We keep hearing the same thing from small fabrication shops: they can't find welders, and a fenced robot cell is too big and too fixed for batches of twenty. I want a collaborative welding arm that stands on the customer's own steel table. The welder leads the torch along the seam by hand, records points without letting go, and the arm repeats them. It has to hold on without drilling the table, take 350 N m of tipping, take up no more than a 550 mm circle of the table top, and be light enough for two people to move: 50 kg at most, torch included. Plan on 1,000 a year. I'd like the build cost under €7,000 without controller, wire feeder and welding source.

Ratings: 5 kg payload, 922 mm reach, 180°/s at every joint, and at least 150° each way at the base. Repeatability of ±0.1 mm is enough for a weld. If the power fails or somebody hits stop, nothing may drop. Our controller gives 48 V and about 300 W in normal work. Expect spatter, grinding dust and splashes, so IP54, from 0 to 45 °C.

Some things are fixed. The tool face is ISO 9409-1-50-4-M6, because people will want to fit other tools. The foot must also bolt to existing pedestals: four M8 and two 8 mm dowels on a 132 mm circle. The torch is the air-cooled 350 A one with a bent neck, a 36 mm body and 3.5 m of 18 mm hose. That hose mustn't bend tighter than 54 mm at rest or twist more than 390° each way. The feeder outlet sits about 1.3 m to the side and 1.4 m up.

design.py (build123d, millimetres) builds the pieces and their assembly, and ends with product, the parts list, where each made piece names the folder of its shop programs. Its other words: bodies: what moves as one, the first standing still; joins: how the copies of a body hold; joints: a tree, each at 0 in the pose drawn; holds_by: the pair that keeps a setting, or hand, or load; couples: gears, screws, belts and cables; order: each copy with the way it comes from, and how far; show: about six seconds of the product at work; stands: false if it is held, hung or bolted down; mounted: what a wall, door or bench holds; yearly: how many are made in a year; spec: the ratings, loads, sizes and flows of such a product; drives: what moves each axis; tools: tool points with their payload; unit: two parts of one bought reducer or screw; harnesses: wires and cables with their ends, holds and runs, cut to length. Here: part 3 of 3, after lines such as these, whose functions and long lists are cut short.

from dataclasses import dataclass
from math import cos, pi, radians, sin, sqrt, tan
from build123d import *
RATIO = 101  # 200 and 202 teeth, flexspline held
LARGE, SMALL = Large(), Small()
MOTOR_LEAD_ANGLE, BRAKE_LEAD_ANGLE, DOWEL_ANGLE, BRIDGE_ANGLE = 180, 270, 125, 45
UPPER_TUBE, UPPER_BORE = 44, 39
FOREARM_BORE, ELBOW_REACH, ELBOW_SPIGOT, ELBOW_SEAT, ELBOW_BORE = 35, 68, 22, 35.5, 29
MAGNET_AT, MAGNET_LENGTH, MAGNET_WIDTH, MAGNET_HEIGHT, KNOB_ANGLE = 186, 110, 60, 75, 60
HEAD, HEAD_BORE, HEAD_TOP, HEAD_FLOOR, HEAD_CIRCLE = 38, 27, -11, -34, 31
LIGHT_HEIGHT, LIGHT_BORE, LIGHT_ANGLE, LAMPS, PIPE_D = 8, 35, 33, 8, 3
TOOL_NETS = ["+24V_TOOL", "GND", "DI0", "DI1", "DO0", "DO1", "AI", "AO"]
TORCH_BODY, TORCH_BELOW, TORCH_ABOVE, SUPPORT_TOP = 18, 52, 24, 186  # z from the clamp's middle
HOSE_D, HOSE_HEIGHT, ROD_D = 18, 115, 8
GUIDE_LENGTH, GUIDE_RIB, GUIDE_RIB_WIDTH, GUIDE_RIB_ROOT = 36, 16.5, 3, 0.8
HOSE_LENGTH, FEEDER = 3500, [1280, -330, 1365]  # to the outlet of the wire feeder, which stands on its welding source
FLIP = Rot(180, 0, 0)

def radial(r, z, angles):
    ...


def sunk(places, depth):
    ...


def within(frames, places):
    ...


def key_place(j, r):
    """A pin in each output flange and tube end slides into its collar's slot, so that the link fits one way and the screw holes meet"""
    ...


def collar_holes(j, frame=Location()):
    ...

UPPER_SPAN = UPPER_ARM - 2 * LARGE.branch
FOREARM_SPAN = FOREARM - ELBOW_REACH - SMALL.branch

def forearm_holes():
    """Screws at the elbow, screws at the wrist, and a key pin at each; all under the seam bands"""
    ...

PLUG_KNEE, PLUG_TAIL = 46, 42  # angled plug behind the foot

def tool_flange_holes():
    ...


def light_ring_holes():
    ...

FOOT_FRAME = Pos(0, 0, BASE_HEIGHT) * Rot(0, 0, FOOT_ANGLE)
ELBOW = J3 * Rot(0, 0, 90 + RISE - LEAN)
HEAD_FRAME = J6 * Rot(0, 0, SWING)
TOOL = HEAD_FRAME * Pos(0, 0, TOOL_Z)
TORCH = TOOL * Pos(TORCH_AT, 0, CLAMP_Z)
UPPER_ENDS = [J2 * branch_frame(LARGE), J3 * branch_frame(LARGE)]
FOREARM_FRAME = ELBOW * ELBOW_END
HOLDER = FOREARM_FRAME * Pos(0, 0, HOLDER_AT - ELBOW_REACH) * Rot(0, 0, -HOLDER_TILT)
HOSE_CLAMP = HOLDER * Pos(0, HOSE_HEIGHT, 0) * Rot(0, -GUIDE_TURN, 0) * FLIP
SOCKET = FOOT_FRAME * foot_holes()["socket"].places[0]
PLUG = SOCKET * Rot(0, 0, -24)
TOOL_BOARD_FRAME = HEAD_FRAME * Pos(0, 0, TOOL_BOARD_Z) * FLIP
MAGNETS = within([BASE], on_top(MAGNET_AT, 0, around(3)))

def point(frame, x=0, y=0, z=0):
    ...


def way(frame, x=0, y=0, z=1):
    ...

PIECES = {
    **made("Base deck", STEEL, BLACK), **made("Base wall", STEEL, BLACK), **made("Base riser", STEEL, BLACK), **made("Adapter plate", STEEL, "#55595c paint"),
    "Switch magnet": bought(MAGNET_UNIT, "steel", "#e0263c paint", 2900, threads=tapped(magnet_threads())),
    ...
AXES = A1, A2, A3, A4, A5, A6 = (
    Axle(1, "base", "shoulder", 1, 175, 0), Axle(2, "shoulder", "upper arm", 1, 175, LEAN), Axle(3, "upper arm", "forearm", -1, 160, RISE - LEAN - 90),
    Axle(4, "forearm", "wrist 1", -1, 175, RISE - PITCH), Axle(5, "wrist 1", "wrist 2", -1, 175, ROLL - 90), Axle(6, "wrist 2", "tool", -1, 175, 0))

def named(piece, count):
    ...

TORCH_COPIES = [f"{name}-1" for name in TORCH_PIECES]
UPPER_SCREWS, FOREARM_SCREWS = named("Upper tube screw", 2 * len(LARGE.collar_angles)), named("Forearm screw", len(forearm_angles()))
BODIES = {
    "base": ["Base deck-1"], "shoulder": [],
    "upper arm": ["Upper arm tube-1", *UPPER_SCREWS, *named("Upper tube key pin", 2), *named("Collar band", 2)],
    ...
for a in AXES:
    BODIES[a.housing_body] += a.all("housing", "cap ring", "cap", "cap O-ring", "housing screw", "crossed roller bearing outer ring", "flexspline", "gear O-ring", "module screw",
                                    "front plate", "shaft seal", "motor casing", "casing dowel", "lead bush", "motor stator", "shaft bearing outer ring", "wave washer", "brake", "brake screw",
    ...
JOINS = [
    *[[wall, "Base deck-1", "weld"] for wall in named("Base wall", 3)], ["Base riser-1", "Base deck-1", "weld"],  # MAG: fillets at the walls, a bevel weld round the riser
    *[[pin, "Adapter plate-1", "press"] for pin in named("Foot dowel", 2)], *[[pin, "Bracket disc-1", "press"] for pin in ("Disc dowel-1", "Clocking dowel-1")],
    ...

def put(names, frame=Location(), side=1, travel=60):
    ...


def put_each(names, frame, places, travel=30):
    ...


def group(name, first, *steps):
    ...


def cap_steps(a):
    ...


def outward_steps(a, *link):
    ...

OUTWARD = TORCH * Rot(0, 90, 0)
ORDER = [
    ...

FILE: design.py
    group("upper tube", "Upper arm tube-1", *put_each(named("Upper tube key pin", 2), Location(), within(UPPER_ENDS, [key_place(LARGE, 0)]))),
    put("@upper tube", UPPER_ENDS[0]), put(A3.one("housing"), UPPER_ENDS[0]),
    *put_each(UPPER_SCREWS, Location(), within(UPPER_ENDS, collar_holes(LARGE).places)),
    {"put": named("Collar band", 2), "in_place": "threaded"},  # stretched onto the tube beforehand, and now slid over the screws
    *outward_steps(A3, "Elbow bend-1"),
    group("forearm tube", "Forearm tube-1", *put_each(named("Forearm key pin", 2), FOREARM_FRAME, forearm_holes()[2].places)),
    put("@forearm tube", FOREARM_FRAME), *put_each(named("Elbow screw", 8), FOREARM_FRAME, forearm_holes()[0].places),  # with flange sealant at both its ends
    put("Holder band-1", HOLDER, 1, 160), put("Holder clamp-1", HOLDER, 1, 160),
    put(A4.one("housing"), FOREARM_FRAME), *put_each(FOREARM_SCREWS, FOREARM_FRAME, forearm_holes()[1].places),
    {"put": named("Seam band", 2), "in_place": "threaded"},  # stretched onto the tube beforehand, and now slid into their necks
    *outward_steps(A4, A5.one("housing")), *outward_steps(A5, A6.one("housing")), *outward_steps(A6, "Head collar-1", put("Head dowel-1", TOOL, -1)),
    put(named("Tool board spacer", 4), TOOL, -1), put("Tool board-1", TOOL, -1), put(named("Tool board screw", 4), TOOL, -1),
    group("flange", "Tool flange-1", put("Light ring-1", TOOL), *put_each(named("Light pipe", LAMPS), HEAD_FRAME, light_ring_holes()[0].places),
          *put_each([*named("Teach button", 2), "Tool socket-1"], HEAD_FRAME, tool_flange_holes()["port"].places)),
    put("Head O-ring-1", TOOL, -1), put("@flange", TOOL, -1), put(named("Head screw", 8), TOOL, -1),
    *[step for a in AXES for step in cap_steps(a)],
    group("disc", "Bracket disc-1", put(["Clocking dowel-1", "Disc dowel-1"], TOOL, -1)), put("@disc", TOOL, -1), put(named("Disc screw", 4), TOOL, -1),
    put("Torch bracket-1", TOOL, -1), put(named("Bracket screw", 4), TOOL, -1),
    group("saddle", "Clamp saddle-1", put("Torch key pin-1", OUTWARD)), put("@saddle", OUTWARD), put(named("Saddle screw", 2), OUTWARD),
    {"group": "torch", "steps": [{"put": TORCH_COPIES[:2]}, put("Insulating sleeve-1", TORCH, -1, 90), put(TORCH_COPIES[2:], TORCH, -1)]},
    put("@torch", OUTWARD), put("Clamp cap-1", OUTWARD), put(named("Pinch screw", 4), OUTWARD),
    put("Holder rod-1", HOLDER * Rot(-90, 0, 0)), put("Hose clamp-1", HOLDER * Rot(-90, 0, 0)), *[put(half, HOSE_CLAMP, -1, 25) for half in named("Hose guide", 2)],
    put("Base plug-1", SOCKET),
]

# ======== Wiring
# Rails:
#   48 V for the motors and the tool, 6.3 A as a rule and 13 A for a second: from the control box, which fuses it at 7.5 A, time-lag, and ends the CAN pair, through the supply cable
#     and on from board to board. The wrist takes 4.3 A with its three drives and the tool at their ratings: two 3 A contacts and wires a pole, behind a 5 A fuse on the
#     board of J3. The large boards are alike, so each has one bus socket spare.
#     The supply cable's earth core reaches the foot through the shell of the base socket; the arm itself carries no more than 48 V.
#   48 V safe, 1.4 A: a core of its own from the control box's safety relay, fused there at 2 A. It alone feeds the brake coils and the drives' 12 V, behind a 1 A fuse
#     on each board, and a turning motor cannot feed it.
#   The stop button has two channels. One opens the safe rail: the gate drivers die and the spring brakes close, whatever a controller or a brake switch does. The other
#     opens the motor rail's contactor; the braking resistor stays on the arm's side of it.
#   12 V, 0.3 A; 5 V, 0.25 A; 3.3 V, 0.1 A: made on each drive board, for gate drivers, encoders and controller.
#   24 V, 1.5 A: made on the tool board, for the lamps and, behind a 2 A fuse, the tool socket.
#   The welding current runs through the torch hose alone: the sleeve insulates the torch from the arm, and the return lead is clamped to the work.
# Each motor: three half bridges on its joint's board, "motor" lead to J3; 11.3 A rated and 13.3 at the joint's peak on two 10 A contacts a phase, in the wrist 2.2 and 2.5 A on one of 3 A.
# Each brake: low-side switch on that board, which the controller reads back, "brake" lead to J4. The tool board reads back the safe rail at its far end.
# Both encoders of a joint: read by chips under its board, with no cable. Teach buttons and tool socket: their leads go to J2 and J3 of the tool board. There is no fan.

BUS = {  # net, wire and amps, pin by pin
    LARGE: [("+48V", "AWG18 red", 6.3), ("GND", "AWG18 black", 7.7), ("CANH", "AWG22 yellow", 0.05), ("CANL", "AWG22 green", 0.05), ("+48V_SAFE", "AWG22 orange", 1.4)],
    SMALL: [*[("+48V", "AWG22 red", 2.15)] * 2, *[("GND", "AWG22 black", 2.5)] * 2, ("CANH", "AWG24 yellow", 0.05), ("CANL", "AWG24 green", 0.05), ("+48V_SAFE", "AWG24 orange", 0.7)],
}
PHASES = {LARGE: "UUVVWW", SMALL: "UVW"}
LEADS = {  # free lengths
    LARGE: {"shaft": 48, "wrist": 55, "twist": 125, "fan": 35, "branch": 65, "tube": 103, "motor": 82, "brake": 77},
    SMALL: {"shaft": 35, "twist": 91, "fan": 23, "branch": 45, "tube": 95, "motor": 66, "brake": 56},
}


def plug(board, ref):
    return {"board": board, "ref": ref, "after": board}


def threaded(board, ref):
    """The crimped wires pass a bore of the module on the bench, are pushed into their housing, and are tested there."""
    return plug(board, ref) | {"fitted_in_place": True}


def lead(copy, place):
    return {"on": copy, "by": "lead", "at": point(place), "out": way(place)}


def inline(mate, place):
    """One half of the plug pair in the foot."""
    return {"on": "Foot-1", "by": "Mini-Fit 2x3", "at": point(place), "out": way(place), "mates": mate, "after": A1.all("collar screw")[-1]}


def grommets(a):
    """They hold the bus at both sides of a joint: in the output flange and in the bridge."""
    j = a.size
    return {key: {"by": a.one(kind), "at": point(a.frame, z=z), "along": way(a.frame), "after": a.one(kind)}
            for key, kind, z in (("g", "grommet", j.mouth_z + 0.75), ("h", "bridge grommet", j.bridge_z + j.bridge - 0.75))}


def tapes(tube, frame, bore, inset, span):
    return {f"t{k}": {"by": "tape", "on": tube, "at": point(frame, x=2 - bore, z=z), "along": way(frame), "after": tube} for k, z in enumerate((inset, span / 2, span - inset))}


def twisted(*via):
    return {"via": list(via), "cover": "twisted"}


def down_the_shaft(a, socket="shaft"):
    """From the board to the bridge, and down the cable tube. There the fine-stranded wires lie loose and slack, and take the joint's turn."""
    j = a.size
    x, y, _ = j.sockets[socket]
    return ["a", LEADS[j][socket], point(a.frame, x / 2, y / 2, j.length - 4.5), "h", LEADS[j]["twist"], "g"]


def past_the_board(a, x, y):
    """From a plug over the board's flat, down beside the brake."""
    j = a.size
    r = (j.board_flat + j.inside) / 2
    return [point(a.frame, x * (r - 3), y * (r - 3), j.length - 5), point(a.frame, x * r, y * r, j.board_z), point(a.frame, x * r, y * r, j.brake_z + 8)]


def fan_out(a, end):
    """At the board's edge the twist ends, and the wires spread to their plug."""
    return {f"{end} fan": {"at": past_the_board(a, 1, 0)[1], "along": way(a.frame)}}


def into_the_branch(a, end, length, *onward):
    j, (over, _, below) = a.size, past_the_board(a, 1, 0)
    return [[end, LEADS[j]["fan"], over, f"{end} fan"], twisted(f"{end} fan", LEADS[j][length], below, point(a.frame, j.inside + 3, 0, j.axis_z + 2), *onward)]


def trunk(name, bus, after, first, last, holds, *runs):
    return {"name": name, "after": after, "ends": {"a": first, "b": last}, "holds": holds, "runs": list(runs),
            "wires": [[net, f"a.{k}", f"b.{k}", f"{wire} PTFE flex", amps] for k, (net, wire, amps) in enumerate(bus, 1)]}


def joint_bus(name, a, last, *runs, **holds):
    """Through a joint's hollow shaft. It is laid in the module on the bench, and its plug passes the hole in the board."""
    return trunk(name, BUS[a.size], a.one("standoff"), threaded(a.one("drive board"), "J1"), last, grommets(a) | holds, down_the_shaft(a), *runs)


def joint_leads(a):
    j, board = a.size, a.one("drive board")
    size, colours = "AWG20" if j is LARGE else "AWG22", {"U": "brown", "V": "black", "W": "grey"}
    amps = round(j.motor_torque / j.torque_constant / PHASES[j].count("U"), 1)
    winding, coil = (a.frame * radial(r, z, [angle])[0] for r, z, angle in ((j.stator - 3.5, j.lead_z, MOTOR_LEAD_ANGLE), (j.brake, j.brake_z + 3, BRAKE_LEAD_ANGLE)))
    return [
        {"name": f"{a.name} motor", "after": a.one("motor stator"), "ends": {"a": threaded(board, "J3"), "b": lead(a.one("motor stator"), winding)},
         "runs": [["a", LEADS[j]["motor"], *past_the_board(a, -1, 0), "b"]],
         "wires": [[f"PHASE_{p}", f"a.{k}", f"b.{k}", f"{size} {colours[p]} PTFE", amps] for k, p in enumerate(PHASES[j], 1)]},
        {"name": f"{a.name} brake", "after": board, "ends": {"a": plug(board, "J4"), "b": lead(a.one("brake"), coil)},
         "runs": [["a", LEADS[j]["brake"], *past_the_board(a, 0, -1), "b"]],
         "wires": [["+48V_AUX", "a.1", "b.1", "AWG26 red PTFE", 0.2], ["BRAKE", "a.2", "b.2", "AWG26 blue PTFE", 0.2]]},
    ]


def neighbours(name, hollow, branch, after):
    """Two joints whose housings meet: as the module of one goes into the branch of the other, its bus is led in ahead of it, plug first."""
    return joint_bus(name, hollow, plug(branch.one("drive board"), "J2") | {"after": after.one("drive board")}, *into_the_branch(branch, "b", "branch", "g"), **fan_out(branch, "b"))


B2, B3, B4 = (a.one("drive board") for a in (A2, A3, A4))
BUTTON_BACKS = within([HEAD_FRAME], [p * FLIP for p in sunk(tool_flange_holes()["port"].places, 11)])
SOCKET_BACK, PLUG_END = SOCKET * Pos(0, 0, -11) * FLIP, PLUG * Pos(0, PLUG_TAIL, PLUG_KNEE) * Rot(-90, 0, 0)
FOOT_PLUG = FOOT_FRAME * Pos(-45, 0, 36)  # on an adhesive mount on the foot's wall
HOSE_ARCH = [[-660, 135, 810], [-610, 120, 875], [-525, 95, 910], [-415, 60, 925], [-280, 20, 900]]
HOSE_BIGHT = [[-75, -55, 745], [-25, -70, 625], [30, -80, 475], [125, -110, 270], [300, -140, 70], [500, -180, 10], [900, -250, 450]]
HARNESSES = [
    trunk("Socket tail", BUS[LARGE], "Base socket-1", lead("Base socket-1", SOCKET_BACK), inline("Foot bus.b", FOOT_PLUG * FLIP), {}, twisted("a", 115, "b")),
    joint_bus("Foot bus", A1, inline("Socket tail.b", FOOT_PLUG), twisted("b", 70, "g")),
    neighbours("Shoulder bus", A2, A1, A2),
    trunk("Upper arm bus", BUS[LARGE], "@upper tube", plug(B2, "J2") | {"after": "@upper tube"}, plug(B3, "J2"),
          fan_out(A2, "a") | fan_out(A3, "b") | tapes("Upper arm tube-1", UPPER_ENDS[0], UPPER_BORE, 35, UPPER_SPAN),
          *into_the_branch(A2, "a", "tube", "t0", 115, "t1"), *into_the_branch(A3, "b", "tube", "t2", 115, "t1")),
    trunk("Forearm bus", [("+48V_WRIST>+48V" if net == "+48V" else net, *wire) for net, *wire in BUS[SMALL]], A3.one("standoff"), threaded(B3, "J5"), plug(B4, "J2"),
          grommets(A3) | fan_out(A4, "b") | tapes("Forearm tube-1", FOREARM_FRAME, FOREARM_BORE, 45, FOREARM_SPAN),
          down_the_shaft(A3, "wrist"), twisted("g", 145, point(ELBOW, 35, 0, -45), "t0", 98, "t1"), *into_the_branch(A4, "b", "tube", "t2", 98, "t1")),
    neighbours("Wrist 1 bus", A4, A5, A5), neighbours("Wrist 2 bus", A5, A6, A6),
    joint_bus("Tool bus", A6, plug("Tool board-1", "J1"), twisted("g", 50, point(TOOL_BOARD_FRAME, z=8), point(TOOL_BOARD_FRAME, -5, 5, 17), "b")),
    *[harness for a in AXES for harness in joint_leads(a)],
    {"name": "Teach buttons", "after": "Tool board-1", "ends": {"a": plug("Tool board-1", "J2"), **{f"b{k}": lead(f"Teach button-{k}", BUTTON_BACKS[k - 1]) | {"by": "solder"} for k in (1, 2)}},
     "runs": [["a", 55, point(HEAD_FRAME, side * 10, -1, HEAD_FLOOR + 6), point(HEAD_FRAME, side * 19, 4, HEAD_FLOOR + 6), end] for side, end in ((1, "b1"), (-1, "b2"))],
     "wires": [[net, f"a.{k + 1}", f"b{k // 2 + 1}.{k % 2 + 1}", f"AWG28 {'black' if k % 2 else 'white'} PTFE", 0.01] for k, net in enumerate(("GUIDE", "GND", "RECORD", "GND"))]},
    {"name": "Tool socket", "after": "Tool board-1", "ends": {"a": plug("Tool board-1", "J3"), "b": lead("Tool socket-1", BUTTON_BACKS[2])},
     "runs": [["a", 55, point(HEAD_FRAME, -2, -13, HEAD_FLOOR + 3), point(HEAD_FRAME, 0, -22, HEAD_FLOOR + 7), "b"]],
     "wires": [[net, f"a.{k}", f"b.{k}", f"AWG{26 if k < 3 else 28} {colour} PTFE", 1.5 if k < 3 else 0.1]
               for k, (net, colour) in enumerate(zip(TOOL_NETS, ("red", "blue", "white", "brown", "green", "yellow", "grey", "pink")), 1)]},
    {"name": "Supply cable and feeder lead",
     "ends": {"a": {"on": "Base socket-1", "drawn": "Base plug-1", "by": "M23", "at": point(PLUG_END), "out": way(PLUG_END)}, "b": {"by": "open", "at": [-225, -200, 7], "out": [0.4, 1, 0]},
              "c": {"by": "open", "at": [380, 20, 3], "out": [-1, 0, 0.2]}, "d": {"by": "open", "at": [-236, -197, 3], "out": [0.4, 1, 0]}},
     "holds": {"t0": {"at": [-101, 49, 90], "along": [-3, -4, -1]}, "t1": {"at": [-107, 41, 88], "along": [-3, -4, -1]}},
     "runs": [{"via": ["a", 153, [-50, 106, 96], "t0"], "cover": "red braid"}, {"via": ["t0", 11, "t1"], "cover": "white tape"},
              {"via": ["t1", 285, [-158, -46, 55], "b"], "cover": "red braid"}, {"via": ["t1", 288, [-167, -41, 58], "d"], "cover": "white sleeve"},
              {"via": ["c", 595, [300, 14, 52], [240, 10, 78], [175, 16, 82], [115, 72, 82], [65, 132, 88], [15, 145, 94], [-50, 118, 98], "t0"], "cover": "white sleeve", "dressed": True}],
     "cables": [{"kind": "3x2.5 + 1x0.75 + 2x0.34 screened robot cable with earth core, red", "d": 13, "from": "a", "to": "b", "amps": 6.3},
                {"kind": "2x0.25 cable, white", "d": 4, "from": "c", "to": "d", "amps": 0.1}]},
    # The hose comes with the torch: a stranded copper power cable round a gas passage and the wire liner. All of it hangs free, from the torch to the wire feeder. It only
    # passes the guide on the forearm, 18 mm in a bore of 22, so the arch draws length from the bight behind, and the whole 3.5 m take the twist of the six axes:
    # about 380 degrees each way, of the 390 that they bear.
    {"name": "Torch hose", "after": "Hose clamp-1",
     "ends": {"a": lead("Torch hose support-1", TORCH * Pos(0, 0, SUPPORT_TOP)), "b": {"by": "open", "at": FEEDER, "out": [-1, 0.2, 0]}},
     "runs": [["a", HOSE_LENGTH, *HOSE_ARCH, *[point(HOSE_CLAMP, z=z) for z in (-GUIDE_LENGTH / 2 - 10, GUIDE_LENGTH / 2 + 10)], *HOSE_BIGHT, "b"]],
     "cables": [{"kind": "1x35 MIG torch robot cable with gas passage and wire liner, black", "d": HOSE_D, "from": "a", "to": "b"}]},
]

# Taught points, J1 to J6: once round a 100 mm pipe, over to the second station, and along a 200 mm fillet
ROUND_SEAM = [(-12, -3.5, 3.5, 3, -3.5, 27), (-18.5, -1, -1.5, 1.5, -5, 40.5), (-18, 12.5, -17, -5.5, -5.5, 33.5), (0, 25.5, -28, -10.5, 0, 0),
              (18, 19.5, -24, -9, 6.5, -33.5), (18.5, 6, -11.5, -5, 6.5, -40), (12, 1, -3.5, -2, 4, -27), (0, 0, 0, 0, 0, 0)]
STRAIGHT_SEAM = [(116.5, 3.5, -16, -12, -5.5, 20), (129, 9.5, -22, -14, -7.5, 7.5), (142.5, 13, -25.5, -16.5, -8.5, -6.5)]
LIFTED = (10, 11.5, 17, 0, 0)


def go(angles, seconds, steady=False):
    return {"move": {a.name: angle for a, angle in zip(AXES, angles)}, "seconds": seconds, "steady": steady}


product = {
    "name": "Six-axis collaborative welding robot arm",
    "yearly": 1000,
    "pieces": PIECES,
    "bodies": BODIES,
    "joins": JOINS,
    "joints": [  # the bare arm's ranges; on this base the upper arm meets it 140 degrees from upright, and the torch can meet the forearm
        *[{"name": a.name, "type": "hinge", "on": a.on, "moves": a.moves, "at": point(a.frame), "axis": way(a.frame), "range": [-a.travel - a.drawn, a.travel - a.drawn]} for a in AXES],
        *[{"name": a.rotor, "type": "hinge", "on": a.housing_body, "moves": a.rotor, "at": point(a.frame, z=a.size.stack_z), "axis": way(a.frame)} for a in AXES],
        *[{"name": f"magnet {k}", "type": "hinge", "on": "base", "moves": f"knob {k}", "at": point(place, z=MAGNET_HEIGHT), "axis": [0, 0, 1], "range": [0, 180],
           "holds_by": [f"Magnet knob-{k}", f"Switch magnet-{k}"]} for k, place in enumerate(MAGNETS, 1)],
    ],
    # The flexspline is fixed to the housing, so a 100:1 reducer turns its circular spline once in 101 turns
    "couples": [{"follows": a.rotor, "drive": a.name, "ratio": -a.sense * RATIO, "between": a.all("wave generator", "circular spline" if a.sense < 0 else "flexspline"), "unit": True} for a in AXES],
    # Rated is the reducer's, peak the controller's limit. Stretched level at full payload, J2 and J4 work between the two, and J2 has to speed up gently.
    "drives": [{"joint": a.name, "by": a.all("motor stator", "motor rotor"), "rated": a.size.rated, "peak": a.size.peak, "speed": 180, "brake": True} for a in AXES],
    "tools": [{"on": "Tool flange-1", "at": point(TOOL), "payload_kg": 5}],  # torch and bracket take 2 kg of it
    "harnesses": HARNESSES,
    "order": ORDER,
    "show": [*[go(p, 0.35, True) for p in ROUND_SEAM], go((-25, *LIFTED), 0.5), go((135, *LIFTED), 1.4), go(STRAIGHT_SEAM[0], 0.5), *[go(p, 0.5, True) for p in STRAIGHT_SEAM[1:]],
             go((155, *LIFTED), 0.5)],
    "stands": False,
    "mounted": named("Switch magnet", 3),  # switched on, on a steel table
    "spec": {"grams": 40000, "volts": 48, "watts": 300, "ip": 54, "celsius": [0, 45],  # arm 22 kg; base, torch and bracket estimated at 18
             "mates": [["Tool flange-1", "PCD 50"], ["Foot-1", "PCD 132"]]},
}
